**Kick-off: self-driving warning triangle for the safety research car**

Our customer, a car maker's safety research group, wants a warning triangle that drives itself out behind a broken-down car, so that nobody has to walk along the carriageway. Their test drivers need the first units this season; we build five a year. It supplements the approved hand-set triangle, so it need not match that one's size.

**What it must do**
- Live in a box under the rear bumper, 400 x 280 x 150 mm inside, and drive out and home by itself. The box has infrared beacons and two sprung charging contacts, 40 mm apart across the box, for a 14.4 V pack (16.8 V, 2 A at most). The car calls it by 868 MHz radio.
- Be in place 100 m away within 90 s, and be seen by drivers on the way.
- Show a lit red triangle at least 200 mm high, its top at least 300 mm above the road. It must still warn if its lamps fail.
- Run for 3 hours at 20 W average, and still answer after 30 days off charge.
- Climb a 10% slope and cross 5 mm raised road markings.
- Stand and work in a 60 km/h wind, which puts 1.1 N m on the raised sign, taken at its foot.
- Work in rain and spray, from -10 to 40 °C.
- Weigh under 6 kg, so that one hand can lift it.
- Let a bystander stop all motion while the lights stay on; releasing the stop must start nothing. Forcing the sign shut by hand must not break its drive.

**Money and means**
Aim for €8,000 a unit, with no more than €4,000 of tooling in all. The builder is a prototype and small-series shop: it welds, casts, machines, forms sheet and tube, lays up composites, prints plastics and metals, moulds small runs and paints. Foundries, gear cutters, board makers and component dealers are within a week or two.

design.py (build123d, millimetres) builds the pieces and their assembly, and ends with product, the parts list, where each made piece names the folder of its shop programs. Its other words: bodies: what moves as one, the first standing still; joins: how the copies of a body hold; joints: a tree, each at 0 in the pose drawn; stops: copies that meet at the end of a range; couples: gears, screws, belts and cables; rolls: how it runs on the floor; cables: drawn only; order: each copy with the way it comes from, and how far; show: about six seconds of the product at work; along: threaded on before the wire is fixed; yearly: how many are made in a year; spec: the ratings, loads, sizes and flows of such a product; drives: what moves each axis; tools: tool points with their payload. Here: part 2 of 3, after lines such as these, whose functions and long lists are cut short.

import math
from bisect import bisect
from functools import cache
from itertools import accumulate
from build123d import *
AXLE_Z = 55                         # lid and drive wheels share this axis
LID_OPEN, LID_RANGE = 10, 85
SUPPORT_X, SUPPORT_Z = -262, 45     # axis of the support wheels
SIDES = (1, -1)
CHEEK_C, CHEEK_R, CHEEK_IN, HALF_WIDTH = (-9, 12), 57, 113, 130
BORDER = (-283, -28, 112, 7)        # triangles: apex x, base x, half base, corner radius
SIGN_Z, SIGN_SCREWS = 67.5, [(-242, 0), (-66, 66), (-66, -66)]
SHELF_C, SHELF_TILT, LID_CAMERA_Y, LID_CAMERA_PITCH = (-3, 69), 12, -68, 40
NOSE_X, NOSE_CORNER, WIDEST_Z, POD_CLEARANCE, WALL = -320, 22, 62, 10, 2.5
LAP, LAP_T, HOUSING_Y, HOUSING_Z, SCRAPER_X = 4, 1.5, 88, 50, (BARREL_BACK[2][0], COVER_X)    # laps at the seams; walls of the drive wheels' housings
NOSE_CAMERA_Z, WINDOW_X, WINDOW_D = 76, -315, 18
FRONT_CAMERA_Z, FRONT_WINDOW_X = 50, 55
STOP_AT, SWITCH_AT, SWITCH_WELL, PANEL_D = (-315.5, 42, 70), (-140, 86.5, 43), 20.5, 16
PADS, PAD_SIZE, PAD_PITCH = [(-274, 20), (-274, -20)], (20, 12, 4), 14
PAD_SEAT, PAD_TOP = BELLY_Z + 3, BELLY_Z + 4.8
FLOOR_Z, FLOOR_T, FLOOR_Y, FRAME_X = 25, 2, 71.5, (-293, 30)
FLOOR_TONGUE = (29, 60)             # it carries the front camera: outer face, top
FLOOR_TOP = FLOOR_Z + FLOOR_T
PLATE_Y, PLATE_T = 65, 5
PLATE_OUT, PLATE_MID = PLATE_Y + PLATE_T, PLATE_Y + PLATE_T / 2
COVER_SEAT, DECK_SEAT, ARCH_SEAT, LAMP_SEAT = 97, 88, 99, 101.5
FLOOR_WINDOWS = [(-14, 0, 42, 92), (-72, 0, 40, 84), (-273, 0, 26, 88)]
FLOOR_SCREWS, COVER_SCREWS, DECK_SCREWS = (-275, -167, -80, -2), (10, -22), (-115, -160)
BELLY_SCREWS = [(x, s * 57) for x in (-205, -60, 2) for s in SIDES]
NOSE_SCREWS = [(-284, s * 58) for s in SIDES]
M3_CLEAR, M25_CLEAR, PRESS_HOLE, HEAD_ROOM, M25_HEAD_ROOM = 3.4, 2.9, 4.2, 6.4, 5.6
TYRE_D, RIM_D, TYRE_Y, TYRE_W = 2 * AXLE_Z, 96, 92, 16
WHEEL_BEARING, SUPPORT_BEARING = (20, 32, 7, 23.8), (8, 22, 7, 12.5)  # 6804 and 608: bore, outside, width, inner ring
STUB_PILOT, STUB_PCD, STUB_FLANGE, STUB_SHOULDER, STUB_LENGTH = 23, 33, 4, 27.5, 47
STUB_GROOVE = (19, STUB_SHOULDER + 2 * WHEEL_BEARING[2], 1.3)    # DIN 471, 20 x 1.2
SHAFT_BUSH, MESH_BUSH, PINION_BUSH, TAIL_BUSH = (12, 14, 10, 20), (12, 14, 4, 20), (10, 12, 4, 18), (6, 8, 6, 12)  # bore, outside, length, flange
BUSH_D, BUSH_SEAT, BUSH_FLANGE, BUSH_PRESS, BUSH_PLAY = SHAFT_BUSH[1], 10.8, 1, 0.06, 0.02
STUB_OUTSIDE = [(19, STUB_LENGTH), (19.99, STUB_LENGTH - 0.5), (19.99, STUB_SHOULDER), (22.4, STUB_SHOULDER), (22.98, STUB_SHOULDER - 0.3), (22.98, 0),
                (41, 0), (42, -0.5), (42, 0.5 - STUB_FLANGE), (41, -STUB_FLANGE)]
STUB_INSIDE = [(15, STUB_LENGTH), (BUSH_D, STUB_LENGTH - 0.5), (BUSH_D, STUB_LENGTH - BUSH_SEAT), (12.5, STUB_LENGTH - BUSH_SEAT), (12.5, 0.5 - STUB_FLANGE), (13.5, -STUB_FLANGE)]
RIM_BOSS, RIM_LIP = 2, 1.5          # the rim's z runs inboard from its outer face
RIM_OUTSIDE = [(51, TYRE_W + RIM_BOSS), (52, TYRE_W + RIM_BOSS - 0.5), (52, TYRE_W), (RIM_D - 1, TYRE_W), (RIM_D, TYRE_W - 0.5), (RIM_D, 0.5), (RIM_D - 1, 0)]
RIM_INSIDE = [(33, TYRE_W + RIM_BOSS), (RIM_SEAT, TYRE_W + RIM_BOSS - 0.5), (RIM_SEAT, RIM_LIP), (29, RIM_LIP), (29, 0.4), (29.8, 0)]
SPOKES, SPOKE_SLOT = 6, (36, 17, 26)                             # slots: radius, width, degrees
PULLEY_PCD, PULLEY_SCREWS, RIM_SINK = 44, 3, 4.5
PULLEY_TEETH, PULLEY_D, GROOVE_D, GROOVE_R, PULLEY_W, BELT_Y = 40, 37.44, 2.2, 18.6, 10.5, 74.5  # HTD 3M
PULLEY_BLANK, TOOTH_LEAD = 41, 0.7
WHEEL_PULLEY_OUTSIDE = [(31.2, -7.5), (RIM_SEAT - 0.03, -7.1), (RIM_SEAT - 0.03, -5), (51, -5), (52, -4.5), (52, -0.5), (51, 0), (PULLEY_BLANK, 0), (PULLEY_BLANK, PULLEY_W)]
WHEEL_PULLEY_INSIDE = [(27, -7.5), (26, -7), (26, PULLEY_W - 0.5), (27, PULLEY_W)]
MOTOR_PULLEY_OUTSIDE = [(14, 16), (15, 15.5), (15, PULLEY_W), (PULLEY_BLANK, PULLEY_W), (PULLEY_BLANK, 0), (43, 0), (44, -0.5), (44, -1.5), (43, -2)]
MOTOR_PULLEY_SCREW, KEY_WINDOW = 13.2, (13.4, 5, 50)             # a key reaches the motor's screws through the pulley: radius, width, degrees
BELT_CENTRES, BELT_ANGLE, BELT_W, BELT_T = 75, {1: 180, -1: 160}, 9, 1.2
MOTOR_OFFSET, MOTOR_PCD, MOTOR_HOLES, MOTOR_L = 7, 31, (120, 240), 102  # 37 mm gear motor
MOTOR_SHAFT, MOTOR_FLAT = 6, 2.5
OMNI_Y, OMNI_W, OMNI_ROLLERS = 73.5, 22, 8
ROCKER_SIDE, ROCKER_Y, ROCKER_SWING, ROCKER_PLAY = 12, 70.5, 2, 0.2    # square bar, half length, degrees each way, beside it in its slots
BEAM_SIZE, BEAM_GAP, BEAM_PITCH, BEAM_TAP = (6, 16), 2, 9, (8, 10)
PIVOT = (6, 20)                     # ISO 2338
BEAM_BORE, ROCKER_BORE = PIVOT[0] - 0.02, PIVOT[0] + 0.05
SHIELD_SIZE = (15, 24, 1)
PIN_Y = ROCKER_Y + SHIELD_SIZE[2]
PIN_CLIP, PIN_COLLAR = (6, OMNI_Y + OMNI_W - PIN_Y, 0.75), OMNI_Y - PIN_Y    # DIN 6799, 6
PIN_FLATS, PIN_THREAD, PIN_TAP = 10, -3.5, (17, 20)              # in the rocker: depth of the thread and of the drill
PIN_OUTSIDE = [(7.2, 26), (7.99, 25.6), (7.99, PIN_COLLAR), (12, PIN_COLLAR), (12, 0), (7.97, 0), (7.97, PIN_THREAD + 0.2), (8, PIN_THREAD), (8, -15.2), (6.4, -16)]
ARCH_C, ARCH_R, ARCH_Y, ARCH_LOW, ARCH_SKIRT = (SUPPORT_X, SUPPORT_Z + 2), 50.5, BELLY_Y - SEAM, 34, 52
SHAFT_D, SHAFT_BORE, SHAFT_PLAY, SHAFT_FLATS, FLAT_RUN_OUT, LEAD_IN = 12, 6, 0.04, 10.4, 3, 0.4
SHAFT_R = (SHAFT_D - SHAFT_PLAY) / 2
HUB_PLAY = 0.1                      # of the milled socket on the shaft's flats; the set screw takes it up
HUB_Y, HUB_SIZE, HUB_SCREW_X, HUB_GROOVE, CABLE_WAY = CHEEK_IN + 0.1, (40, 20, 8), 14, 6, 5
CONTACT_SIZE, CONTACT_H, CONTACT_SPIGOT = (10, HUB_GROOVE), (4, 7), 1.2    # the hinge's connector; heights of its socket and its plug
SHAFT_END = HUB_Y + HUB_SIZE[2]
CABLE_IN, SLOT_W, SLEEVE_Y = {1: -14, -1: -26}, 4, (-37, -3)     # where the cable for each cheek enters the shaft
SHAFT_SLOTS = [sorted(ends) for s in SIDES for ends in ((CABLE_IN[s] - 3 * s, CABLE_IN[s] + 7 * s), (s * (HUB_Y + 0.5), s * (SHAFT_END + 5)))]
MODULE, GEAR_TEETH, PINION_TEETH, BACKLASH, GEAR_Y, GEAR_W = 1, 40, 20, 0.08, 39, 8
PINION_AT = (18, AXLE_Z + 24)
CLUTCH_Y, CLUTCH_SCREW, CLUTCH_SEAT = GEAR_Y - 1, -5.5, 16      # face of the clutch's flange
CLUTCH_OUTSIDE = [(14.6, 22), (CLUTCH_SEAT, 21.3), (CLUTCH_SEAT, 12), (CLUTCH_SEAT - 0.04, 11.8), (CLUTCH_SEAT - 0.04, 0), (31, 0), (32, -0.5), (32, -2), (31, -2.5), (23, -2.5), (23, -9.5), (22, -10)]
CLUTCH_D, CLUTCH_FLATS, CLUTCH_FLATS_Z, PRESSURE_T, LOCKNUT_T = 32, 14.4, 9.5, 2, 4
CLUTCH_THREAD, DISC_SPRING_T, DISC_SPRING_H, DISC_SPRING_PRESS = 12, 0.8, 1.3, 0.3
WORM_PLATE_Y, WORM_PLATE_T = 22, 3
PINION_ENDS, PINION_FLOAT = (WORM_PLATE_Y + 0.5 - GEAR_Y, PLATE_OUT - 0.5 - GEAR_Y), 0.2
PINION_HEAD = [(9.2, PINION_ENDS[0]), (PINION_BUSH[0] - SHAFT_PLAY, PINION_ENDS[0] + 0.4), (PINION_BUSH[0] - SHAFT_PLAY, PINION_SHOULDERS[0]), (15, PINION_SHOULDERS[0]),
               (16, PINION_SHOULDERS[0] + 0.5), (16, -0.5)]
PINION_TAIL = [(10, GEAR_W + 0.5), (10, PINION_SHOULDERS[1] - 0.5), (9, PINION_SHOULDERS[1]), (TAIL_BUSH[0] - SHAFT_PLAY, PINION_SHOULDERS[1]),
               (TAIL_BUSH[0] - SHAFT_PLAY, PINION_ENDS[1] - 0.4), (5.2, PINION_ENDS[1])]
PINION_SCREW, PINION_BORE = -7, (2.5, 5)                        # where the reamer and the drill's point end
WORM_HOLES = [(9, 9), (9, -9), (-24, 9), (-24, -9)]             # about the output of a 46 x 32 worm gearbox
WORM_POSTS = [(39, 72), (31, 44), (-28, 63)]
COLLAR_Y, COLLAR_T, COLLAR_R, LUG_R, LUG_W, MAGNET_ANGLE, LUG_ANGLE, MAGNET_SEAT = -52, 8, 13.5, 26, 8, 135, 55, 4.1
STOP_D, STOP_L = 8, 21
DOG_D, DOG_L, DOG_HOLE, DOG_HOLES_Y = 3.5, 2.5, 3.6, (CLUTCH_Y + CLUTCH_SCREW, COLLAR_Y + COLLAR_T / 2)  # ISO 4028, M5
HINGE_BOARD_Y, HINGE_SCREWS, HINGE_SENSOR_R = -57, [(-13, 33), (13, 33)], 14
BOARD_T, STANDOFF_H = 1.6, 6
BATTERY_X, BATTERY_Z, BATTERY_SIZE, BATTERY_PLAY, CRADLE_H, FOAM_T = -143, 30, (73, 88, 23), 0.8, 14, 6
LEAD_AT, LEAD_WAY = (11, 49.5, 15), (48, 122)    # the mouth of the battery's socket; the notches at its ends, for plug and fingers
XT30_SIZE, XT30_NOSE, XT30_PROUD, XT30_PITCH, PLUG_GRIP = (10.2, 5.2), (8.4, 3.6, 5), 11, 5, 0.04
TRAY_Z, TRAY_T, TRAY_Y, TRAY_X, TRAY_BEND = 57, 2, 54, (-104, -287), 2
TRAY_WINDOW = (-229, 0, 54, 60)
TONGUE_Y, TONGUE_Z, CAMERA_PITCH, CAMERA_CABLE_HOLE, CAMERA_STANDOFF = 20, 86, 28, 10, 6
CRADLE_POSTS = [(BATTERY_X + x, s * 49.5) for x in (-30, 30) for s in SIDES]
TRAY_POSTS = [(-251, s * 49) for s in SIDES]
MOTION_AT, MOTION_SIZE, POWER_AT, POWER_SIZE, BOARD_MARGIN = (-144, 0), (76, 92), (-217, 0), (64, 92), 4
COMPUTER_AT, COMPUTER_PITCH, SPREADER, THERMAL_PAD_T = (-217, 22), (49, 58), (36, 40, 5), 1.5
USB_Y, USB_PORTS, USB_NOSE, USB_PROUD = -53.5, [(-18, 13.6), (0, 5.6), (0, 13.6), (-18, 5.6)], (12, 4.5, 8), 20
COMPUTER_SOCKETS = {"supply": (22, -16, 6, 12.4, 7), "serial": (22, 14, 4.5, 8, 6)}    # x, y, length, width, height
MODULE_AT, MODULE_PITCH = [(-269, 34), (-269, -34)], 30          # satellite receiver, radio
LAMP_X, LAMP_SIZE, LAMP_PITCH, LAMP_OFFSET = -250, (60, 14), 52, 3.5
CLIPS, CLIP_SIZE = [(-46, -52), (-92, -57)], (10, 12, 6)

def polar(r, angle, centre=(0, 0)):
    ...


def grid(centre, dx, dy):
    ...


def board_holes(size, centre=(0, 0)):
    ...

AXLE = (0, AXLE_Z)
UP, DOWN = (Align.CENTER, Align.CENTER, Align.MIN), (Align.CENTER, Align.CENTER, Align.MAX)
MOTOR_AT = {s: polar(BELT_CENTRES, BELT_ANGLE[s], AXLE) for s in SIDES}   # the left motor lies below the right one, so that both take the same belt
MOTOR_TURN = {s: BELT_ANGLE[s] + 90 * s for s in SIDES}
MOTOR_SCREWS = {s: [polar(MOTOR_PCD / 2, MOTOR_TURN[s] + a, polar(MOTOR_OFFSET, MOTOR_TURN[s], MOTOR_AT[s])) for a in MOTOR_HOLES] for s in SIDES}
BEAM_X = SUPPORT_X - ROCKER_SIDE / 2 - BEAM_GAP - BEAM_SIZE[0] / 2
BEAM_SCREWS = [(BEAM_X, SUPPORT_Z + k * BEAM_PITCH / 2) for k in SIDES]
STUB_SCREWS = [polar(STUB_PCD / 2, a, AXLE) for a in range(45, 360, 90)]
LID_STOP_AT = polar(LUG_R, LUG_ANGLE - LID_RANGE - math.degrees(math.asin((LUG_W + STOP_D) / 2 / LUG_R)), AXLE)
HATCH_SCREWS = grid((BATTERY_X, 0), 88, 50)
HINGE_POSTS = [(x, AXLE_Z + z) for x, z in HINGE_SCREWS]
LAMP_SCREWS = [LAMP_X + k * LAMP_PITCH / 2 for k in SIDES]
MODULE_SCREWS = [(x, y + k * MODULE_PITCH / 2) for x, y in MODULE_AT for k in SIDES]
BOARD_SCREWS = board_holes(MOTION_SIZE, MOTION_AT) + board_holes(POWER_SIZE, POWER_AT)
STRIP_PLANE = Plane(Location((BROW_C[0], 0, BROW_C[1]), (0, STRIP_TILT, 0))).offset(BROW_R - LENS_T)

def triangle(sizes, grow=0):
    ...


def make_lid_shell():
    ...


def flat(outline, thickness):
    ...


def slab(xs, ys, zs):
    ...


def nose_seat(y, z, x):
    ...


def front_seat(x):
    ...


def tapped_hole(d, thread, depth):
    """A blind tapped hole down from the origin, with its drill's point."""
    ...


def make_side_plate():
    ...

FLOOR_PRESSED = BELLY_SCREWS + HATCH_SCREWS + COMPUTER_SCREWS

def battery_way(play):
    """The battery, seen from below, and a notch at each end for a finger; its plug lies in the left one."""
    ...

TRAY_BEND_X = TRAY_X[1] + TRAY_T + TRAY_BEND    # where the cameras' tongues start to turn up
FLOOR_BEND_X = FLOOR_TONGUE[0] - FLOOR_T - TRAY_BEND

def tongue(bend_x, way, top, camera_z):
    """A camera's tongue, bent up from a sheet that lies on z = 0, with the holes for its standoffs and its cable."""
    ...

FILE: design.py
def floor_outline(length_of_tongue=0):
    """The floor's flat part, with so much of the tongue."""
    shoulder = FLOOR_BEND_X - 4
    with BuildSketch() as floor:
        with Locations(((FRAME_X[0] + shoulder) / 2, 0)):
            RectangleRounded(shoulder - FRAME_X[0], 2 * FLOOR_Y, 4)
        with Locations((shoulder, 0)):
            Rectangle(4 + length_of_tongue, 2 * TONGUE_Y, align=(Align.MIN, Align.CENTER))
        for x, y, length, width in FLOOR_WINDOWS:
            with Locations((x, y)):
                RectangleRounded(length, width, 6, mode=Mode.SUBTRACT)
        add(Pos(BATTERY_X, 0) * battery_way(BATTERY_PLAY + 0.4), mode=Mode.SUBTRACT)
        with Locations(*NOSE_SCREWS, *CRADLE_POSTS, *TRAY_POSTS):
            Circle(M3_CLEAR / 2, mode=Mode.SUBTRACT)
        with Locations(*[(x, s * PLATE_MID) for x in FLOOR_SCREWS for s in SIDES]):
            Circle(M25_CLEAR / 2, mode=Mode.SUBTRACT)
    return floor.sketch


def drilled(outline, thickness, holes):
    with BuildPart() as sheet:
        extrude(outline, thickness, dir=(0, 0, 1))
        for at, d in holes:
            with Locations(at):
                Hole(d / 2)
    return sheet.part


def make_floor_plate():
    with BuildPart() as floor:
        add(drilled(floor_outline(), FLOOR_T, [(at, PRESS_HOLE) for at in FLOOR_PRESSED]))
        add(tongue(FLOOR_BEND_X, 1, FLOOR_TONGUE[1] - FLOOR_Z, FRONT_CAMERA_Z - FLOOR_Z))
    return floor.part


TRAY_PRESSED = BOARD_SCREWS + MODULE_SCREWS


def tray_outline(length_of_tongue=0):
    """The tray's flat part, with so much of the tongue."""
    shoulder = TRAY_BEND_X + 4
    with BuildSketch() as tray:
        with Locations(((TRAY_X[0] + shoulder) / 2, 0)):
            RectangleRounded(TRAY_X[0] - shoulder, 2 * TRAY_Y, 4)
        with Locations((shoulder, 0)):
            Rectangle(4 + length_of_tongue, 2 * TONGUE_Y, align=(Align.MAX, Align.CENTER))
        with Locations(TRAY_WINDOW[:2]):
            RectangleRounded(*TRAY_WINDOW[2:], 6, mode=Mode.SUBTRACT)
        with Locations(*CRADLE_POSTS, *TRAY_POSTS):
            Circle(M3_CLEAR / 2, mode=Mode.SUBTRACT)
    return tray.sketch


def make_tray():
    with BuildPart() as tray:
        add(drilled(tray_outline(), TRAY_T, [(at, PRESS_HOLE) for at in TRAY_PRESSED]))
        add(tongue(TRAY_BEND_X, -1, TONGUE_Z - TRAY_Z, NOSE_CAMERA_Z - TRAY_Z))
    return tray.part


def make_cradle():
    """A frame round the battery, which goes in from below; its four posts carry the tray."""
    length, width, _ = BATTERY_SIZE
    posts = [(x - BATTERY_X, y) for x, y in CRADLE_POSTS]
    with BuildPart() as cradle:
        with BuildSketch():
            RectangleRounded(length + 12, width + 11, 5)
        extrude(amount=CRADLE_H)
        with Locations(*posts):
            Cylinder(4.4, TRAY_Z - FLOOR_TOP, align=UP)
            Cylinder(2, 7.5, align=UP, mode=Mode.SUBTRACT)
        with Locations(*[(x, y, TRAY_Z - FLOOR_TOP) for x, y in posts]):
            Cylinder(2, 7.5, align=DOWN, mode=Mode.SUBTRACT)
        with Locations(*[(x - BATTERY_X, y) for x, y in HATCH_SCREWS]):    # over the hatch's nuts
            Cylinder(3.8, 3, align=UP, mode=Mode.SUBTRACT)
        extrude(battery_way(BATTERY_PLAY), TRAY_Z, dir=(0, 0, 1), mode=Mode.SUBTRACT)
        with Locations((0, posts[1][1], TRAY_Z - FLOOR_TOP)):    # a bridge over the right notch
            Box(2 * abs(posts[0][0]) - 6, 5, 4, align=DOWN)
    return cradle.part


def foam_outline():
    with BuildSketch() as pad:
        RectangleRounded(BATTERY_SIZE[0] - 25, BATTERY_SIZE[1] - 28, 4)
    return pad.sketch


def make_battery_pad():
    return flat(foam_outline(), FOAM_T)


def pad_outline():
    with BuildSketch() as pad:
        RectangleRounded(PAD_SIZE[0], PAD_SIZE[1], 2)
    return pad.sketch


PAD_TAPPED = [((0, 0), 3), *[((k * PAD_PITCH / 2, 0), 2.5) for k in SIDES]]    # the terminal's screw; the two that hold the pad


def make_charging_pad():
    return drilled(pad_outline(), PAD_SIZE[2], PAD_TAPPED)


def thermal_pad_outline():
    with BuildSketch() as pad:
        RectangleRounded(*SPREADER[:2], 2)
    return pad.sketch


def make_thermal_pad():
    """It leads the computer's 7 W into the floor and the side plates, which give them off about 25 K over the air outside."""
    return flat(thermal_pad_outline(), THERMAL_PAD_T)


# ======== Wheels and belts

def turned(outside, inside=None):
    """A round piece from its two profiles, (diameter, z), both listed from the same end; solid if there is no inside."""
    inside = inside or [(0, outside[0][1]), (0, outside[-1][1])]
    with BuildPart() as piece:
        with BuildSketch(Plane.XZ):
            Polygon(*[(d / 2, z) for d, z in outside + inside[::-1]], align=None)
        revolve(axis=Axis.Z)
    return piece.part


def bore(d, outside, lead=0.4):
    """The profile of a through hole with a lead-in at each end."""
    a, b = outside[0][1], outside[-1][1]
    return [(d + 2 * lead, a), (d, a - lead), (d, b + lead), (d + 2 * lead, b)]


def ring(outer, inner, height):
    return turned([(outer, height), (outer, 0)], [(inner, height), (inner, 0)])


def radial_hole(d, z, length):
    """A hole from the axis out along +x, for a set screw."""
    return Solid.make_cylinder(d / 2, length, Plane((0, 0, z), z_dir=(1, 0, 0)))


def make_stub_axle():
    d, z, width = STUB_GROOVE
    with BuildPart() as stub:
        add(turned(STUB_OUTSIDE, STUB_INSIDE))
        add(Pos(0, 0, z) * ring(22, d, width), mode=Mode.SUBTRACT)
        with PolarLocations(STUB_PCD / 2, 4, 45):
            Cylinder(M3_CLEAR / 2, STUB_FLANGE, align=DOWN, mode=Mode.SUBTRACT)
    return stub.part


def curved_slot(radius, width, sweep, middle):
    with BuildSketch() as slot:
        with BuildLine():
            arc = CenterArc((0, 0), radius, middle - sweep / 2, sweep)
        SlotArc(arc, width)
    return slot.sketch


def spoke_slot():
    return curved_slot(*SPOKE_SLOT, 180 / SPOKES)


def make_wheel_rim():
    with BuildPart() as rim:
        add(turned(RIM_OUTSIDE, RIM_INSIDE))
        with BuildSketch():
            with PolarLocations(0, SPOKES):
                add(spoke_slot())
        extrude(amount=TYRE_W, mode=Mode.SUBTRACT)
        with PolarLocations(PULLEY_PCD / 2, PULLEY_SCREWS):
            Cylinder(M3_CLEAR / 2, TYRE_W + RIM_BOSS, align=UP, mode=Mode.SUBTRACT)
            Cylinder(3, RIM_SINK, align=UP, mode=Mode.SUBTRACT)
    return rim.part


def make_tyre():
    with BuildPart() as tyre:
        add(ring(TYRE_D, RIM_D, TYRE_W))
        fillet([e for e in tyre.edges().filter_by(GeomType.CIRCLE) if e.radius > RIM_D / 2 + 1], 3)
    return tyre.part


def pulley_gaps():
    """What is cut from a pulley's blank to leave its round-bottomed teeth, with a lead-in for the belt."""
    with BuildPart() as gaps:
        with BuildSketch():
            Circle(PULLEY_BLANK / 2 + 1)
            Circle(PULLEY_D / 2, mode=Mode.SUBTRACT)
            with PolarLocations(GROOVE_R, PULLEY_TEETH):
                Circle(GROOVE_D / 2)
        extrude(amount=PULLEY_W)
        add(turned([(PULLEY_D + 2, PULLEY_W), (PULLEY_D + 2, PULLEY_W - TOOTH_LEAD - 1)], [(PULLEY_D - 2 * TOOTH_LEAD, PULLEY_W)]))
    return gaps.part


def make_wheel_pulley():
    with BuildPart() as pulley:
        add(turned(WHEEL_PULLEY_OUTSIDE, WHEEL_PULLEY_INSIDE))
        add(pulley_gaps(), mode=Mode.SUBTRACT)
        with PolarLocations(PULLEY_PCD / 2, PULLEY_SCREWS):
            Cylinder(1.5, 6, align=DOWN, mode=Mode.SUBTRACT)
    return pulley.part


def make_motor_pulley():
    with BuildPart() as pulley:
        add(turned(MOTOR_PULLEY_OUTSIDE, bore(MOTOR_SHAFT, MOTOR_PULLEY_OUTSIDE)))
        add(pulley_gaps(), mode=Mode.SUBTRACT)
        add(radial_hole(3, MOTOR_PULLEY_SCREW, 10), mode=Mode.SUBTRACT)
        for s in SIDES:
            extrude(curved_slot(*KEY_WINDOW, 90 * s), PULLEY_W, dir=(0, 0, 1), both=True, mode=Mode.SUBTRACT)
    return pulley.part


def make_belt():
    with BuildSketch() as loop:
        with Locations((BELT_CENTRES / 2, 0)):
            SlotCenterToCenter(BELT_CENTRES, PULLEY_D + 2 * BELT_T)
            SlotCenterToCenter(BELT_CENTRES, PULLEY_D, mode=Mode.SUBTRACT)
    return flat(loop.sketch, BELT_W)


def make_rocker():
    """It carries both support wheels and swings on its middle, so that all four wheels bear with up to 6 under one of them."""
    with BuildPart() as rocker:
        Box(ROCKER_SIDE, 2 * ROCKER_Y, ROCKER_SIDE)
        Cylinder(ROCKER_BORE / 2, ROCKER_SIDE, rotation=(0, 90, 0), mode=Mode.SUBTRACT)
        for s in SIDES:
            add(Plane((0, s * ROCKER_Y, 0), z_dir=(0, s, 0)) * tapped_hole(8, *PIN_TAP), mode=Mode.SUBTRACT)
    return rocker.part


def make_rocker_beam():
    """It stands between the side plates, and the rocker's pivot is pressed into it."""
    with BuildPart() as beam:
        Box(BEAM_SIZE[0], 2 * PLATE_Y, BEAM_SIZE[1])
        Cylinder(BEAM_BORE / 2, BEAM_SIZE[0], rotation=(0, 90, 0), mode=Mode.SUBTRACT)
        for s in SIDES:
            for k in SIDES:
                add(Plane((0, s * PLATE_Y, k * BEAM_PITCH / 2), z_dir=(0, s, 0)) * tapped_hole(3, *BEAM_TAP), mode=Mode.SUBTRACT)
    return beam.part


def shield_outline():
    with BuildSketch() as shield:
        RectangleRounded(*SHIELD_SIZE[:2], 2)
        Circle(SUPPORT_BEARING[0] / 2 + 0.1, mode=Mode.SUBTRACT)
    return shield.sketch


def make_slot_shield():
    """It rides on the rocker's end and keeps spray out of the side plate's slot."""
    return flat(shield_outline(), SHIELD_SIZE[2])


@cache
def make_left_arch():
    """A mudguard round the support wheel, shut by the side plate. The lamp board lies on its shelf, outside it."""
    def disc(r, ys):
        return Solid.make_cylinder(r, ys[1] - ys[0], Plane((ARCH_C[0], ys[0], ARCH_C[1]), z_dir=(0, 1, 0)))
    shelf = (LAMP_X - LAMP_SIZE[0] / 2, LAMP_X + LAMP_SIZE[0] / 2)
    with BuildPart() as arch:
        add(disc(ARCH_R + LAP_T, (PLATE_OUT, ARCH_Y)))
        add(slab(shelf, (PLATE_OUT, PLATE_OUT + LAP_T), (ARCH_C[1], LAMP_SEAT)))
        add(slab(shelf, (PLATE_Y, PLATE_MID + LAMP_OFFSET + LAMP_SIZE[1] / 2), (ARCH_SEAT, LAMP_SEAT)))
        add(slab((ARCH_C[0] - 10, ARCH_C[0] + 10), (PLATE_OUT, PLATE_OUT + 8), (ARCH_C[1], LAMP_SEAT)))
        add(disc(ARCH_R, (PLATE_OUT, ARCH_Y - LAP_T)) - slab((NOSE_X, FRAME_X[0] + 3), (PLATE_OUT, PLATE_OUT + LAP_T), (0, 130)), mode=Mode.SUBTRACT)
        add(disc(ARCH_R, (OMNI_Y, HALF_WIDTH)) & slab((NOSE_X, 0), (0, HALF_WIDTH), (0, ARCH_SKIRT)), mode=Mode.SUBTRACT)
        add(slab((NOSE_X, 0), (0, HALF_WIDTH), (-20, ARCH_LOW)), mode=Mode.SUBTRACT)
        with Locations(*[(x, PLATE_MID, ARCH_SEAT) for x in LAMP_SCREWS]):
            Cylinder(1.2, LAMP_SEAT - ARCH_SEAT, align=UP, mode=Mode.SUBTRACT)
    return arch.part


def make_right_arch():
    with BuildPart() as arch:
        mirror(make_left_arch(), Plane.XZ)
    return arch.part


def make_support_pin():
    d, z, width = PIN_CLIP
    with BuildPart() as pin:
        add(turned(PIN_OUTSIDE))
        add(Pos(0, 0, z) * ring(10, d, width), mode=Mode.SUBTRACT)
        with Locations(*[(0, s * (PIN_FLATS / 2 + 2), 0) for s in SIDES]):    # spanner flats on the collar
            Box(14, 4, PIN_COLLAR, align=UP, mode=Mode.SUBTRACT)
    return pin.part


# ======== Lid drive

SHAFT_OUTSIDE = [(2 * (SHAFT_R - LEAD_IN), SHAFT_END), (2 * SHAFT_R, SHAFT_END - LEAD_IN), (2 * SHAFT_R, LEAD_IN - SHAFT_END), (2 * (SHAFT_R - LEAD_IN), -SHAFT_END)]


def make_cross_shaft():
    """Along y. Flats at the ends drive the hubs, cross holes take the screws' dog points, and slots let the lid's cables in and out."""
    with BuildPart() as shaft:
        add(Rot(90, 0, 0) * turned(SHAFT_OUTSIDE, [(SHAFT_BORE, SHAFT_END), (SHAFT_BORE, -SHAFT_END)]))
        with BuildSketch():
            with GridLocations(SHAFT_FLATS + 2 * FLAT_RUN_OUT, 2 * HUB_Y + 10, 2, 2):
                SlotCenterToCenter(10, 2 * FLAT_RUN_OUT, rotation=90)
        extrude(amount=SHAFT_D, both=True, mode=Mode.SUBTRACT)
        with Locations(*[(0, y) for y in DOG_HOLES_Y]):
            Hole(DOG_HOLE / 2)
        with BuildSketch(Plane.XY.offset(1)):
            for y0, y1 in SHAFT_SLOTS:
                with Locations((0, (y0 + y1) / 2)):
                    SlotOverall(y1 - y0, SLOT_W, rotation=90)
        extrude(amount=SHAFT_D, mode=Mode.SUBTRACT)
    return shaft.part


def hub_socket():
    with BuildSketch() as socket:
        Circle(SHAFT_D / 2)
        Rectangle(SHAFT_FLATS + HUB_PLAY, SHAFT_D + 2, mode=Mode.INTERSECT)
    return socket.sketch


def make_cheek_hub():
    """z runs outward; the screws run along y."""
    length, height, thick = HUB_SIZE
    with BuildPart() as hub:
        Box(length, height, thick, align=UP)
        extrude(hub_socket(), thick, dir=(0, 0, 1), mode=Mode.SUBTRACT)
        with Locations((0, height / 2, thick)):
            Box(CABLE_WAY, height, HUB_GROOVE, align=DOWN, mode=Mode.SUBTRACT)
        with Locations(Plane((0, -height / 2, thick / 2), x_dir=(1, 0, 0), z_dir=(0, 1, 0))):
            with GridLocations(2 * HUB_SCREW_X, 0, 2, 1):
                Cylinder(M3_CLEAR / 2, height, align=UP, mode=Mode.SUBTRACT)
            Cylinder(1.5, height / 2, align=UP, mode=Mode.SUBTRACT)
    return hub.part


def gear_outline(teeth):
    """Involute teeth of 20 degrees, the first on +x."""
    pitch = MODULE * teeth / 2
    base, root, tip = pitch * math.cos(math.radians(20)), pitch - 1.25 * MODULE, pitch + MODULE

    def half_angle(r):
        roll = math.acos(min(base / r, 1))
        return math.degrees((math.pi * MODULE / 2 - BACKLASH) / (2 * pitch) + math.tan(math.radians(20)) - math.radians(20) - math.tan(roll) + roll)
    start = max(base, root)
    radii = [start + (tip - start) * k / 4 for k in range(5)]
    with BuildSketch() as gear:
        with BuildLine():
            for middle in (360 * k / teeth for k in range(teeth)):
                for s in SIDES:
                    Spline(*[polar(r, middle + s * half_angle(r)) for r in radii])
                    if start > root:
                        Line(polar(root, middle + s * half_angle(start)), polar(start, middle + s * half_angle(start)))
                ThreePointArc(*[polar(tip, middle + k * half_angle(tip)) for k in (-1, 0, 1)])
                ThreePointArc(polar(root, middle + half_angle(start)), polar(root, middle + 180 / teeth), polar(root, middle + 360 / teeth - half_angle(start)))
        make_face()
    return gear.sketch


GEAR_OUTSIDE = [(MODULE * (GEAR_TEETH + 2), GEAR_W), (MODULE * (GEAR_TEETH + 2), 0)]


def make_lid_gear():
    with BuildPart() as gear:
        extrude(gear_outline(GEAR_TEETH), GEAR_W, dir=(0, 0, 1))
        add(turned(bore(CLUTCH_SEAT, GEAR_OUTSIDE)), mode=Mode.SUBTRACT)
    return gear.part


def make_pinion():
    """It runs in a bush on each side of its teeth, so that the worm gearbox gives it only torque."""
    start, (reamed, point) = PINION_ENDS[0], PINION_BORE
    pilot = MOTOR_SHAFT - 0.2
    with BuildPart() as pinion:
        extrude(Pos(0, 0, -0.5) * gear_outline(PINION_TEETH), GEAR_W + 1, dir=(0, 0, 1))
        add(turned(PINION_HEAD))
        add(turned(PINION_TAIL))
        add(turned([(MOTOR_SHAFT + 0.8, start), (MOTOR_SHAFT, start + 0.4), (MOTOR_SHAFT, reamed), (pilot, reamed), (pilot, point - 0.18 * pilot), (0, point)], [(0, start)]), mode=Mode.SUBTRACT)
        add(radial_hole(4, PINION_SCREW, 10), mode=Mode.SUBTRACT)
    return pinion.part


def make_clutch_hub():
    """The gear is squeezed against its flange, between friction washers, by a disc spring under two M16 x 1 nuts that lock each other."""
    with BuildPart() as hub:
        add(turned(CLUTCH_OUTSIDE, bore(SHAFT_D, CLUTCH_OUTSIDE, 0.3)))
        with PolarLocations(0, 2):
            add(radial_hole(5, CLUTCH_SCREW, 12), mode=Mode.SUBTRACT)
        with Locations(*[(0, s * (CLUTCH_FLATS / 2 + 1), CLUTCH_FLATS_Z) for s in SIDES]):
            Box(CLUTCH_SEAT, 2, 20, align=UP, mode=Mode.SUBTRACT)
    return hub.part


def pressure_plate_outline():
    """It is keyed on the hub's flats, so that a slipping gear can't drag spring and nuts round."""
    with BuildSketch() as eye:
        Circle(CLUTCH_SEAT / 2 + 0.15)
        Rectangle(CLUTCH_D, CLUTCH_FLATS + 0.25, mode=Mode.INTERSECT)
    with BuildSketch() as plate:
        Circle(CLUTCH_D / 2)
        add(eye.sketch, mode=Mode.SUBTRACT)
    return plate.sketch


def make_pressure_plate():
    return flat(pressure_plate_outline(), PRESSURE_T)


WORM_SCREWS = [(PINION_AT[0] + x, PINION_AT[1] + z) for x, z in WORM_HOLES]


WORM_REAMED = [(AXLE, MESH_BUSH[1]), (PINION_AT, PINION_BUSH[1])]


def worm_plate_outline():
    with BuildSketch() as plate:
        Polygon((45, 78), (31, 94), (-12, 94), (-35, 68), (-35, 57), (-9, 42), (24, 38), (37, 38), (45, 64), align=None)
        fillet(plate.vertices(), 2)
        with Locations(*WORM_SCREWS, *WORM_POSTS):
            Circle(M3_CLEAR / 2, mode=Mode.SUBTRACT)
    return plate.sketch


def make_worm_plate():
    """Its two reamed seats, on the cross shaft and the pinion, fix the gears' centres and close the tooth force; the spacers only keep it from turning."""
    return drilled(worm_plate_outline(), WORM_PLATE_T, WORM_REAMED)


MAGNET_AT, COLLAR_SCREW_ANGLE = polar(LUG_R, MAGNET_ANGLE), 90


def collar_outline():
    """Two arms: one carries the magnet to the end switches, the other meets the stop sleeve.
    The angle magnet is bonded on with a pole along the magnet's arm, so that the pole faces its sensor at half travel."""
    with BuildSketch() as collar:
        Circle(COLLAR_R)
        for angle in (MAGNET_ANGLE, LUG_ANGLE):
            SlotCenterPoint(polar(LUG_R / 2 + 2, angle), polar(LUG_R + 1, angle), LUG_W)
    return collar.sketch


def make_stop_collar():
    with BuildPart() as collar:
        add(drilled(collar_outline(), COLLAR_T, [((0, 0), SHAFT_D), (MAGNET_AT, MAGNET_SEAT)]))
        with PolarLocations(0, 2, COLLAR_SCREW_ANGLE):
            add(radial_hole(5, COLLAR_T / 2, COLLAR_R + 1), mode=Mode.SUBTRACT)
    return collar.part


# ======== Boards

def board_outline(size):
    with BuildSketch() as board:
        RectangleRounded(*size, 3)
    return board.sketch


def sign_outline():
    return triangle((*BORDER[:3], 12), -6)


def hinge_board_outline():
    with BuildSketch() as board:
        Polygon((-24, 13), (-9, 13), (-7, 10.8), (7, 10.8), (9, 13), (24, 13), (24, 38), (-24, 38), align=None)
        fillet(board.vertices(), 2)
    return board.sketch


LAMP_HOLES = [(k * LAMP_PITCH / 2, LAMP_OFFSET) for k in SIDES]
BOARDS = {"motion": (board_outline(MOTION_SIZE), board_holes(MOTION_SIZE), 3.2), "power": (board_outline(POWER_SIZE), board_holes(POWER_SIZE), 3.2),
          "sign": (sign_outline(), SIGN_SCREWS, 2.7), "lamp": (board_outline(LAMP_SIZE), LAMP_HOLES, 2.2), "hinge": (hinge_board_outline(), HINGE_SCREWS, 3.2)}

def bare_board(name):
    outline, holes, d = BOARDS[name]
    return drilled(outline, BOARD_T, [(at, d) for at in holes])


def make_motion_board():
    return bare_board("motion")


def make_power_board():
    return bare_board("power")


def make_sign_board():
    return bare_board("sign")


def make_lamp_board():
    return bare_board("lamp")


def make_hinge_board():
    return bare_board("hinge")


# ======== Bought parts

def with_socket(outside, across_flats, depth):
    with BuildPart() as screw:
        add(turned(outside))
        with BuildSketch(Plane.XY.offset(outside[0][1])):
            RegularPolygon(across_flats / 2, 6, major_radius=False)
        extrude(amount=-depth, mode=Mode.SUBTRACT)
    return screw.part


def shank(d, length):
    return [(d, 0), (d, 0.12 * d - length), (0.76 * d, -length)]


@cache
def make_button_screw(d, length):
    """ISO 7380"""
    head, high = {2.5: (4.7, 1.4), 3: (5.7, 1.65)}[d]
    return with_socket([(0.46 * head, high), (0.75 * head, 0.72 * high), (0.92 * head, 0.4 * high), (head, 0.15 * high), (head, 0), *shank(d, length)], d - 1, 0.6 * high)


@cache
def make_cap_screw(d, length):
    """ISO 4762"""
    head, key = {2: (3.8, 1.5), 3: (5.5, 2.5), 4: (7, 3)}[d]
    return with_socket([(0.9 * head, d), (head, 0.9 * d), (head, 0), *shank(d, length)], key, 0.55 * d)


@cache
def make_set_screw(d, length):
    """ISO 4026"""
    return with_socket(shank(d, length), d / 2, 0.39 * length)


@cache
def make_dog_screw(length):
    """ISO 4028, M5: its shoulder is tightened on the shaft."""
    return with_socket([(5, 0), (5, DOG_L - length), (DOG_D, DOG_L - length), (DOG_D, -length)], 2.5, 3)


@cache
def make_nut(d, across_flats, height, collar=0):
    with BuildPart() as nut:
        with BuildSketch():
            RegularPolygon(across_flats / 2, 6, major_radius=False)
        extrude(amount=height)
        if collar:
            add(turned([(0.8 * across_flats, height + collar), (0.94 * across_flats, height)]))
        Hole(d / 2)
    return nut.part


@cache
def make_insert(d, length):
    return turned([(d + 1, 0), (d + 1, -length)], [(d, 0), (d, -length)])


@cache
def make_standoff(d, length):
    return ring(PRESS_HOLE, d, length)


def make_clinch_nut():
    return turned([(6.3, 1.5), (6.3, 0), (PRESS_HOLE, 0), (PRESS_HOLE, -0.9)], [(3, 1.5), (3, -0.9)])


def make_hex_spacer(length, stud=0):
    """M3, 5.5 across flats: tapped at both ends, or with a stud below."""
    with BuildPart() as spacer:
        with BuildSketch():
            RegularPolygon(2.75, 6, major_radius=False)
        extrude(amount=length)
        with Locations((0, 0, length)):
            Cylinder(1.5, min(8, length - 1), align=DOWN, mode=Mode.SUBTRACT)
        if stud:
            Cylinder(1.5, stud, align=DOWN)
        else:
            Cylinder(1.5, 8, align=UP, mode=Mode.SUBTRACT)
    return spacer.part


def spacer_threads(length, stud=0):
    return [thread(False, 3, (0, 0, length), (0, 0, length - min(8, length - 1))), thread(bool(stud), 3, (0, 0, 0), (0, 0, -stud or 8))]


def thread(male, d, start, end, pitch=0.5):
    return {"male": male, "d": d, "pitch": pitch, "from": start, "to": end}


def make_inner_ring(bearing):
    d, _, width, ring_d = bearing
    outside = [(ring_d, width), (ring_d, 0)]
    return turned(outside, bore(d, outside, 0.3))


def make_outer_ring(bearing):
    _, d, width, ring_d = bearing
    return turned([(d - 0.6, width), (d, width - 0.3), (d, 0.3), (d - 0.6, 0)], [(ring_d + 0.5, width), (ring_d + 0.5, 0)])


def make_clip(groove, outer, thick, mouth):
    with BuildPart() as clip:
        add(ring(outer, groove, thick))
        with Locations((outer / 2, 0, 0)):
            Box(outer, mouth, 2 * thick + 1, mode=Mode.SUBTRACT)
    return clip.part


def make_bush(sizes):
    """As sold: pressing it in closes its bore by the interference, which leaves 0.05 on the plated shaft."""
    d, outside, length, flange = sizes
    d, seat, end = d + BUSH_PLAY + BUSH_PRESS, outside + BUSH_PRESS, BUSH_FLANGE - length
    return turned([(flange, BUSH_FLANGE), (flange, 0), (seat, 0), (seat, end + 0.4), (outside - 0.6, end)], [(d, BUSH_FLANGE), (d, end)])


def make_dowel(d, length):
    return turned([(0.8 * d, length), (d, length - 0.1 * d), (d, 0.1 * d), (0.8 * d, 0)])


def make_o_ring():
    with BuildPart() as seal:
        Torus(SHAFT_D / 2 + 0.6, 0.6)
    return seal.part


def make_disc_spring():
    """DIN 2093 C 31.5, 1.85 high when free and about 600 N as set: its rim bears on the pressure plate and its eye under the nuts."""
    top, rim = DISC_SPRING_H, -DISC_SPRING_PRESS
    return turned([(31.5, rim + DISC_SPRING_T), (31.5, rim), (30.5, rim)], [(17.3, top), (16.3, top), (16.3, top - DISC_SPRING_T)])


def make_motor_shaft(length):
    with BuildPart() as shaft:
        add(turned([(MOTOR_SHAFT - 0.8, length), (MOTOR_SHAFT - 0.02, length - 0.4), (MOTOR_SHAFT - 0.02, -8)]))
        with Locations((MOTOR_FLAT + 1, 0, length)):
            Box(2, MOTOR_SHAFT, 16, align=DOWN, mode=Mode.SUBTRACT)
    return shaft.part


MOTOR_TAPS = [polar(MOTOR_PCD / 2, a, (MOTOR_OFFSET, 0)) for a in range(0, 360, 60)]


def make_drive_motor():
    """Gearbox, motor, spring-applied brake and encoder cap; six M3 holes on a 31 circle."""
    with BuildPart() as motor:
        add(Pos(MOTOR_OFFSET, 0) * turned([(37, 0), (37, -24), (34, -24), (34, -25), (36, -25), (36, -73), (30, -74), (30, -75), (35, -75), (35, -91), (32, -91),
                                             (32, 1 - MOTOR_L), (30, -MOTOR_L)]))
        Cylinder(6, 6, align=UP)
        with Locations((0, 0, -8)):
            Cylinder(MOTOR_SHAFT / 2 + 0.01, 14, align=UP, mode=Mode.SUBTRACT)
        with Locations(*MOTOR_TAPS):
            Cylinder(1.5, 6, align=DOWN, mode=Mode.SUBTRACT)
    return motor.part


def make_worm_motor():
    """Gearbox 46 x 32 x 25 with four M3 holes, 33 x 18, and a motor of 24.4."""
    with BuildPart() as motor:
        with BuildSketch():
            with Locations((-8, 0)):
                RectangleRounded(46, 32, 3)
        extrude(amount=-25)
        with Locations(Plane((-31, -3.5, -12.5), z_dir=(-1, 0, 0))):
            add(turned([(6, 33), (6, 31), (22, 31), (24.4, 30), (24.4, 0)]))
        Cylinder(MOTOR_SHAFT / 2 + 0.01, 8, align=DOWN, mode=Mode.SUBTRACT)
        with Locations(*WORM_HOLES):
            Cylinder(1.5, 6, align=DOWN, mode=Mode.SUBTRACT)
    return motor.part


def make_omni_wheel():
    """Two rows of barrel rollers, staggered so that one always touches the floor."""
    radius, roller_r, sweep = SUPPORT_Z, 5.3, 13
    half = radius * math.sin(math.radians(sweep))
    end_r = radius * math.cos(math.radians(sweep)) - (radius - roller_r)
    with BuildPart() as roller:
        with BuildSketch():
            with BuildLine():
                ThreePointArc((end_r, -half), (roller_r, 0), (end_r, half))
                Polyline((end_r, half), (0, half), (0, -half), (end_r, -half))
            make_face()
        revolve(axis=Axis.Y)
    with BuildPart() as wheel:
        add(turned([(30, OMNI_W), (34, OMNI_W - 3), (64, OMNI_W - 5), (64, 5), (34, 3), (30, 0)]))
        for z, start in ((roller_r + 0.2, 0), (OMNI_W - roller_r - 0.2, 180 / OMNI_ROLLERS)):
            with Locations((0, 0, z)):
                with PolarLocations(radius - roller_r, OMNI_ROLLERS, start):
                    add(roller.part)
                with PolarLocations(radius - 8.5, OMNI_ROLLERS, start + 180 / OMNI_ROLLERS):
                    Box(12, 13.5, 4.5)
        d, width = SUPPORT_BEARING[1] - 0.08, SUPPORT_BEARING[2]    # the bearings are pressed into its nylon hub
        add(turned([(d, OMNI_W), (d, OMNI_W - width), (d - 4, OMNI_W - width), (d - 4, width), (d, width), (d, 0)]), mode=Mode.SUBTRACT)
        with PolarLocations(23.5, OMNI_ROLLERS):
            Hole(4.5)
    return wheel.part


def make_battery():
    """Four 21700 cells and their protection board, in a sleeve, with an XT30 socket that lies along one end."""
    with BuildPart() as pack:
        Box(*BATTERY_SIZE, align=UP)
        fillet(pack.edges().filter_by(Axis.X), 8)
        chamfer(pack.faces().filter_by(Axis.X).edges(), 1)
        with Locations(Plane(LEAD_AT, x_dir=(0, 1, 0), z_dir=(-1, 0, 0))):
            Box(XT30_SIZE[0] + 2, XT30_SIZE[1], 12, align=DOWN)
            Box(*XT30_NOSE, align=DOWN, mode=Mode.SUBTRACT)
    return pack.part


def make_plug(body, nose, grip=PLUG_GRIP):
    """A cable's plug: its nose goes down into the socket."""
    with BuildPart() as plug:
        Box(*body, align=UP)
        fillet(plug.edges().filter_by(Axis.Z), 1.5)
        Box(nose[0], nose[1] + grip, nose[2], align=DOWN)
    return plug.part


def make_hinge_socket():
    """Four flat contacts on a block, with a spigot for the hub's groove. It passes through the hub's eye."""
    return make_plug((*CONTACT_SIZE, CONTACT_H[0]), (CABLE_WAY - 0.2, CONTACT_SIZE[1], CONTACT_SPIGOT), grip=0)


def make_hinge_plug():
    """Four spring pins in a rubber collar, which land on the socket as the lid is screwed down."""
    with BuildPart() as plug:
        Box(*CONTACT_SIZE, CONTACT_H[1], align=UP)
        fillet(plug.edges().filter_by(Axis.Z), 1.5)
    return plug.part


def module(size, holes, hole_d, blocks):
    """A bought board: its laminate, and blocks (x, y, length, width, height) for what stands on it."""
    with BuildPart() as unit:
        with BuildSketch():
            with Locations(size[:2]):
                RectangleRounded(*size[2:], 2)
            with Locations(*holes):
                Circle(hole_d / 2, mode=Mode.SUBTRACT)
        extrude(amount=BOARD_T)
        for x, y, length, width, height in blocks:
            with Locations((x, y, BOARD_T)):
                Box(length, width, height, align=UP)
    return unit.part


def make_computer():
    """85 x 56, holes 58 x 49: two USB stacks and a network socket at one end, keyed sockets for supply and serial line; the processor and its heat spreader are underneath."""
    stacks = [(x, USB_Y + 9, 14.5, 18, 15.5) for x, _ in USB_PORTS[:2]]
    with BuildPart() as computer:
        add(module((0, -10, 56, 85), grid((0, 0), *COMPUTER_PITCH), 2.7, [*stacks, (18, -43, 16, 21, 13.5), (0, 2, 14, 12, 1.2), *COMPUTER_SOCKETS.values()]))
        Box(*SPREADER, align=DOWN)
        with Locations(*[usb_port(n) for n in range(len(USB_PORTS))]):
            Box(*USB_NOSE, align=DOWN, mode=Mode.SUBTRACT)
    return computer.part


def usb_port(n):
    x, z = USB_PORTS[n]
    return Plane((x, USB_Y, z), x_dir=(1, 0, 0), z_dir=(0, -1, 0)).location


def make_receiver():
    return module((0, 0, 24, 38), [(0, k * MODULE_PITCH / 2) for k in SIDES], 2.7, [(-2, 0, 18, 18, 6), (-2, 0, 3, 3, 6.8), (9.5, 0, 4, 8, 4)])


def make_radio():
    return module((0, 0, 24, 38), [(0, k * MODULE_PITCH / 2) for k in SIDES], 2.7, [(0, 0, 13, 18, 3), (-9.5, 0, 3, 14, 1.5), (9.5, 0, 4, 8, 4)])


def make_camera():
    with BuildPart() as camera:
        add(module((0, 0, 36, 24), [(k * CAMERA_PITCH / 2, 0) for k in SIDES], 2.7, [(0, 0, 16, 16, 4)]))
        add(turned([(9, 17.5), (13, 17), (14, 16), (14, 13), (12, 13), (12, 11), (14, 11), (14, BOARD_T)]))    # M12 lens in its holder
    return camera.part


def make_lid_camera():
    with BuildPart() as camera:
        add(module((0, 0, 48, 9), [(k * LID_CAMERA_PITCH / 2, 0) for k in SIDES], 2.2, [(0, 0, 8, 8, 2), (-11, 0, 8, 5, 2.5), (10, 0, 6, 6, 1)]))
        Cylinder(2.8, 5, align=UP)
    return camera.part


def make_panel_button():
    """Sealed latching button for a hole of 16, M16 x 1, with two terminals."""
    with BuildPart() as button:
        add(turned([(11, 3.4), (13, 3), (13, 2), (17, 2), (19, 1), (19, 0), (PANEL_D, 0), (PANEL_D, -12), (14, -12), (14, -17)]))
        with Locations((0, 0, -17)):
            with GridLocations(5, 0, 2, 1):
                Box(0.8, 3, 4, align=DOWN)
    return button.part


def make_ring_terminal():
    with BuildPart() as lug:
        add(ring(6, 3.2, 0.6))
        with Locations((5, 0, 0)):
            Box(6, 3, 0.6, align=UP)
        with Locations((7.5, 0, 0)):
            Box(4, 3, 2.6, align=UP)
    return lug.part


def make_grommet(hole):
    flange, inside = 1.3 * hole, 0.7 * hole
    return turned([(flange, TRAY_T + 1.5), (flange, TRAY_T), (hole, TRAY_T), (hole, 0), (flange, 0), (flange, -1.5)], [(inside, TRAY_T + 1.5), (inside, -1.5)])


def make_cable_sleeve():
    """Hose, stretched over the shaft's two middle slots: it shuts them, and two punched holes hold the cables."""
    with BuildPart() as sleeve:
        add(Plane.XZ.offset(-SLEEVE_Y[1]) * ring(SHAFT_D + 3, SHAFT_D - 0.2, SLEEVE_Y[1] - SLEEVE_Y[0]))
        with Locations(*[(0, CABLE_IN[s] + 0.3 * s, 0) for s in SIDES]):
            Cylinder(1.8, SHAFT_D, align=UP, mode=Mode.SUBTRACT)
    return sleeve.part


def make_cable_clip():
    """Self-adhesive; it takes two cables, laid in from the open side."""
    length, width, height = CLIP_SIZE
    with BuildPart() as clip:
        with BuildSketch(Plane.YZ):
            with Locations((0, height / 2)):
                RectangleRounded(width, height, 0.8)
                RectangleRounded(width - 2.4, height - 2.4, 1.5, mode=Mode.SUBTRACT)
            with Locations((width / 2, height / 2 - 0.6)):
                Rectangle(6, 2.4, mode=Mode.SUBTRACT)
        extrude(amount=length / 2, both=True)
    return clip.part


# ======== Places

LID = Location((0, 0, AXLE_Z), (0, LID_OPEN, 0))
X, Y, Z = Vector(1, 0, 0), Vector(0, 1, 0), Vector(0, 0, 1)
LID_UP = Vector(math.sin(math.radians(LID_OPEN)), 0, math.cos(math.radians(LID_OPEN)))
BROW_UP = Plane(LID * STRIP_PLANE.location).z_dir
MESH_ANGLE = math.degrees(math.atan2(PINION_AT[1] - AXLE_Z, PINION_AT[0]))
PINION_TURN = MESH_ANGLE + 180 / PINION_TEETH


def on_side(s, at, y, turn=0, inward=False):
    """At (x, z), y out from the middle on side s: the piece's z points outward (or inward), its x at the angle turn in the side view."""
    a, b = polar(1, turn)
    return Plane((at[0], s * y, at[1]), x_dir=(a, 0, b), z_dir=(0, -s if inward else s, 0)).location


def on_shaft(y, s=1):
    """On the cross shaft: x points the way the lid's face does."""
    return on_side(s, AXLE, y, 90 - LID_OPEN)


def upright(at, z):
    return Location((*at, z))


def hanging(at, z):
    return Location((*at, z), (180, 0, 0))


def set_screw_at(z, flat_r, length):
    return Location((flat_r + length, 0, z), (0, 90, 0))


def dog_screws(y, length):
    """Two from opposite sides, into one cross hole of the shaft."""
    return [on_shaft(y) * Rot(0, 0, turn) * set_screw_at(0, SHAFT_R - DOG_L, length) * make_dog_screw(length) for turn in (0, 180)]


def hub_place(s):
    return LID * Plane((0, s * HUB_Y, 0), x_dir=(-s, 0, 0), z_dir=(0, s, 0)).location


def lamp_place(s):
    return Location((LAMP_X, s * (PLATE_MID + LAMP_OFFSET), LAMP_SEAT), (0, 0, 90 + 90 * s))


def plate_place(y):
    """A piece drawn in the side view, with its underside at y and its thickness toward -y."""
    return Plane.XZ.offset(-y).location


RIM_Y = TYRE_Y + TYRE_W
WHEEL_BEARINGS = [on_side(s, AXLE, PLATE_Y + STUB_SHOULDER + k * WHEEL_BEARING[2]) for s in SIDES for k in (0, 1)]
SUPPORT_BEARINGS = [on_side(s, (SUPPORT_X, SUPPORT_Z), y) for s in SIDES for y in (OMNI_Y, OMNI_Y + OMNI_W - SUPPORT_BEARING[2])]
PULLEY_TURN = {s: BELT_ANGLE[s] - 90 for s in SIDES}    # its windows stand over the motor's screws
MOTOR_PULLEYS = [on_side(s, MOTOR_AT[s], BELT_Y, PULLEY_TURN[s]) for s in SIDES]
HUB_SEATS = [(k * HUB_SCREW_X, s * (HUB_Y + HUB_SIZE[2] / 2)) for s in SIDES for k in SIDES]
PINION = on_side(1, PINION_AT, GEAR_Y, PINION_TURN)
COLLAR = LID * plate_place(COLLAR_Y + COLLAR_T)
NOSE_CAMERA = nose_seat(0, NOSE_CAMERA_Z, TRAY_X[1] + TRAY_T - CAMERA_STANDOFF).location
FRONT_CAMERA = front_seat(FLOOR_TONGUE[0] - FLOOR_T + CAMERA_STANDOFF).location
CAMERA_SEATS = [camera * Pos(k * CAMERA_PITCH / 2, 0) for camera in (NOSE_CAMERA, FRONT_CAMERA) for k in SIDES]
COMPUTER = upright(COMPUTER_AT, FLOOR_TOP + STANDOFF_H)
BATTERY_PLUG = Pos(BATTERY_X, 0, BATTERY_Z) * Plane(LEAD_AT, x_dir=(0, 1, 0), z_dir=(-1, 0, 0)).location
CONTACT_Y = HUB_Y + HUB_SIZE[2] - HUB_GROOVE / 2
LUGS = [Location((x, y, PAD_SEAT), (0, 0, math.copysign(90, y))) for x, y in PADS]
STOP_BUTTON = nose_seat(*STOP_AT[1:], STOP_AT[0]).location
SWITCH = hanging(SWITCH_AT[:2], SWITCH_AT[2])
SPRING_Y = GEAR_Y + GEAR_W + 1 + PRESSURE_T
WORM_SPACER, HINGE_SPACER, TRAY_SPACER = PLATE_Y - WORM_PLATE_Y - WORM_PLATE_T, PLATE_Y + HINGE_BOARD_Y, TRAY_Z - FLOOR_TOP

if __name__ == "__main__":
    side_plate, stub, rim, tyre, belt, camera = make_side_plate(), make_stub_axle(), make_wheel_rim(), make_tyre(), make_belt(), make_camera()
    wheel_pulley, motor_pulley, drive_motor, omni, pin = make_wheel_pulley(), make_motor_pulley(), make_drive_motor(), make_omni_wheel(), make_support_pin()
    hub, lamp, button, pad = make_cheek_hub(), make_lamp_board(), make_panel_button(), make_charging_pad()
    assembly = Compound(children=[
        Pos(0, 0, FLOOR_Z) * make_floor_plate(),  # Floor plate-1
        *[plate_place(y) * side_plate for y in (PLATE_OUT, -PLATE_Y)],  # Side plate
        *[hanging((x, s * PLATE_MID), FLOOR_Z) * make_button_screw(2.5, 8) for s in SIDES for x in FLOOR_SCREWS],  # Floor screw
        *[upright(at, FLOOR_TOP) * make_clinch_nut() for at in BELLY_SCREWS + HATCH_SCREWS],  # Clinch nut
        *[on_side(s, AXLE, PLATE_Y) * stub for s in SIDES],  # Stub axle
        *[on_side(s, at, PLATE_Y - STUB_FLANGE, inward=True) * make_button_screw(3, 8) for s in SIDES for at in STUB_SCREWS],  # Stub screw
        *[on_side(s, AXLE, PLATE_Y + STUB_LENGTH) * make_bush(SHAFT_BUSH) for s in SIDES],  # Shaft bush
        *[on_side(s, AXLE, PLATE_Y + STUB_LENGTH - (SHAFT_BUSH[2] - BUSH_FLANGE + BUSH_SEAT) / 2) * make_o_ring() for s in SIDES],  # Shaft seal

        *[on_side(s, AXLE, RIM_Y, inward=True) * rim for s in SIDES],  # Wheel rim
        *[on_side(s, AXLE, TYRE_Y) * tyre for s in SIDES],  # Tyre
        *[place * make_inner_ring(WHEEL_BEARING) for place in WHEEL_BEARINGS],  # Wheel bearing inner ring
        *[place * make_outer_ring(WHEEL_BEARING) for place in WHEEL_BEARINGS],  # Wheel bearing outer ring
        *[on_side(s, AXLE, BELT_Y + PULLEY_W, inward=True) * wheel_pulley for s in SIDES],  # Wheel pulley
        *[on_side(s, polar(PULLEY_PCD / 2, 360 * k / PULLEY_SCREWS, AXLE), RIM_Y - RIM_SINK) * make_cap_screw(3, 18) for s in SIDES for k in range(PULLEY_SCREWS)],  # Pulley screw
        *[on_side(s, AXLE, PLATE_Y + STUB_GROOVE[1]) * make_clip(STUB_GROOVE[0], 23.8, 1.2, 3) for s in SIDES],  # Wheel circlip
        *[on_side(s, MOTOR_AT[s], PLATE_Y, MOTOR_TURN[s]) * drive_motor for s in SIDES],  # Drive motor
        *[on_side(s, MOTOR_AT[s], PLATE_Y, PULLEY_TURN[s]) * make_motor_shaft(25) for s in SIDES],  # Drive motor shaft
        *[on_side(s, at, PLATE_OUT) * make_button_screw(3, 10) for s in SIDES for at in MOTOR_SCREWS[s]],  # Motor screw
        *[place * motor_pulley for place in MOTOR_PULLEYS],  # Motor pulley
        *[place * set_screw_at(MOTOR_PULLEY_SCREW, MOTOR_FLAT, 5) * make_set_screw(3, 5) for place in MOTOR_PULLEYS],  # Pulley set screw
        *[on_side(s, AXLE, BELT_Y + (PULLEY_W - BELT_W) / 2, BELT_ANGLE[s]) * belt for s in SIDES],  # Belt

        Pos(BEAM_X, 0, SUPPORT_Z) * make_rocker_beam(),  # Rocker beam-1
        *[on_side(s, at, PLATE_OUT) * make_button_screw(3, 12) for s in SIDES for at in BEAM_SCREWS],  # Beam screw
        Location((BEAM_X - BEAM_SIZE[0] / 2, 0, SUPPORT_Z), (0, 90, 0)) * make_dowel(*PIVOT),  # Rocker pivot-1
        Pos(SUPPORT_X, 0, SUPPORT_Z) * make_rocker(),  # Rocker-1
        *[on_side(s, (SUPPORT_X, SUPPORT_Z), ROCKER_Y) * make_slot_shield() for s in SIDES],  # Slot shield
        *[on_side(s, (SUPPORT_X, SUPPORT_Z), PIN_Y) * pin for s in SIDES],  # Support pin
        *[on_side(s, (SUPPORT_X, SUPPORT_Z), OMNI_Y, 90) * omni for s in SIDES],  # Omni wheel
        *[place * make_inner_ring(SUPPORT_BEARING) for place in SUPPORT_BEARINGS],  # Support bearing inner ring
        *[place * make_outer_ring(SUPPORT_BEARING) for place in SUPPORT_BEARINGS],  # Support bearing outer ring
        *[on_side(s, (SUPPORT_X, SUPPORT_Z), OMNI_Y + OMNI_W, 270) * make_clip(PIN_CLIP[0], 12, 0.7, 5.1) for s in SIDES],  # Pin clip
        Location() * make_left_arch(),  # Left wheel arch-1
        Location() * make_right_arch(),  # Right wheel arch-1

        LID * make_cross_shaft(),  # Cross shaft-1
        on_shaft(CLUTCH_Y) * make_clutch_hub(),  # Clutch hub-1
        *dog_screws(DOG_HOLES_Y[0], 8),  # Clutch screw
        *[on_shaft(y) * ring(CLUTCH_D, 16.2, 1) for y in (CLUTCH_Y, GEAR_Y + GEAR_W)],  # Friction washer
        on_side(1, AXLE, GEAR_Y, MESH_ANGLE) * make_lid_gear(),  # Lid gear-1
        on_shaft(SPRING_Y - PRESSURE_T) * make_pressure_plate(),  # Pressure plate-1
        on_shaft(SPRING_Y) * make_disc_spring(),  # Disc spring-1
        *[on_shaft(SPRING_Y + DISC_SPRING_H + k * LOCKNUT_T) * make_nut(CLUTCH_SEAT, 22, LOCKNUT_T) for k in (0, 1)],  # Clutch nut
        *[on_side(1, at, PLATE_Y, inward=True) * make_hex_spacer(WORM_SPACER, PLATE_T) for at in WORM_POSTS],  # Worm spacer
        plate_place(WORM_PLATE_Y + WORM_PLATE_T) * make_worm_plate(),  # Worm plate-1
        on_side(1, AXLE, WORM_PLATE_Y + WORM_PLATE_T) * make_bush(MESH_BUSH),  # Mesh bush-1
        on_side(1, PINION_AT, WORM_PLATE_Y + WORM_PLATE_T) * make_bush(PINION_BUSH),  # Pinion bush-1
        on_side(1, PINION_AT, PLATE_Y, inward=True) * make_bush(TAIL_BUSH),  # Tail bush-1
        *[on_side(1, at, WORM_PLATE_Y, inward=True) * make_button_screw(3, 8) for at in WORM_POSTS],  # Worm plate screw
        on_side(1, PINION_AT, WORM_PLATE_Y) * make_worm_motor(),  # Lid motor-1
        on_side(1, PINION_AT, WORM_PLATE_Y, PINION_TURN) * make_motor_shaft(18.5),  # Lid motor shaft-1
        *[on_side(1, at, WORM_PLATE_Y + WORM_PLATE_T) * make_button_screw(3, 8) for at in WORM_SCREWS],  # Lid motor screw
        PINION * make_pinion(),  # Pinion-1
        PINION * set_screw_at(PINION_SCREW, MOTOR_FLAT, 5) * make_set_screw(4, 5),  # Pinion set screw-1
        COLLAR * make_stop_collar(),  # Stop collar-1
        *dog_screws(DOG_HOLES_Y[1], 10),  # Collar screw
        LID * make_cable_sleeve(),  # Cable sleeve-1
        COLLAR * upright(MAGNET_AT, COLLAR_T - 4) * turned([(3.7, 4), (4, 3.8), (4, 0.2), (3.7, 0)]),  # End magnet-1
        on_shaft(COLLAR_Y - 3) * ring(20, SHAFT_D, 3),  # Angle magnet-1
        on_side(-1, LID_STOP_AT, PLATE_Y, inward=True) * ring(STOP_D, 4.2, STOP_L),  # Stop sleeve-1
        on_side(-1, LID_STOP_AT, PLATE_Y - STOP_L, inward=True) * make_cap_screw(4, 25),  # Stop screw-1
        *[on_side(-1, at, PLATE_Y, inward=True) * make_hex_spacer(HINGE_SPACER, PLATE_T) for at in HINGE_POSTS],  # Hinge spacer
        Pos(0, 0, AXLE_Z) * Plane((0, HINGE_BOARD_Y, 0), x_dir=(-1, 0, 0), z_dir=(0, 1, 0)).location * make_hinge_board(),  # Hinge board-1
        *[on_side(1, at, HINGE_BOARD_Y + BOARD_T) * make_button_screw(3, 6) for at in HINGE_POSTS],  # Hinge board screw
        *[hub_place(s) * hub for s in SIDES],  # Cheek hub
        *[LID * hanging((0, s * (HUB_Y + HUB_SIZE[2] / 2)), -SHAFT_R - 4) * make_set_screw(3, 4) for s in SIDES],  # Hub set screw
        *[LID * Pos(0, s * CONTACT_Y, HUB_SIZE[1] / 2) * make_hinge_socket() for s in SIDES],  # Hinge socket
        *[LID * Pos(0, s * CONTACT_Y, HUB_SIZE[1] / 2 + CONTACT_H[0]) * make_hinge_plug() for s in SIDES],  # Hinge plug

        LID * make_lid_shell(),  # Lid shell-1
        *[LID * hanging(at, HUB_SIZE[1] / 2) * make_insert(3, 6) for at in HUB_SEATS],  # Hub insert
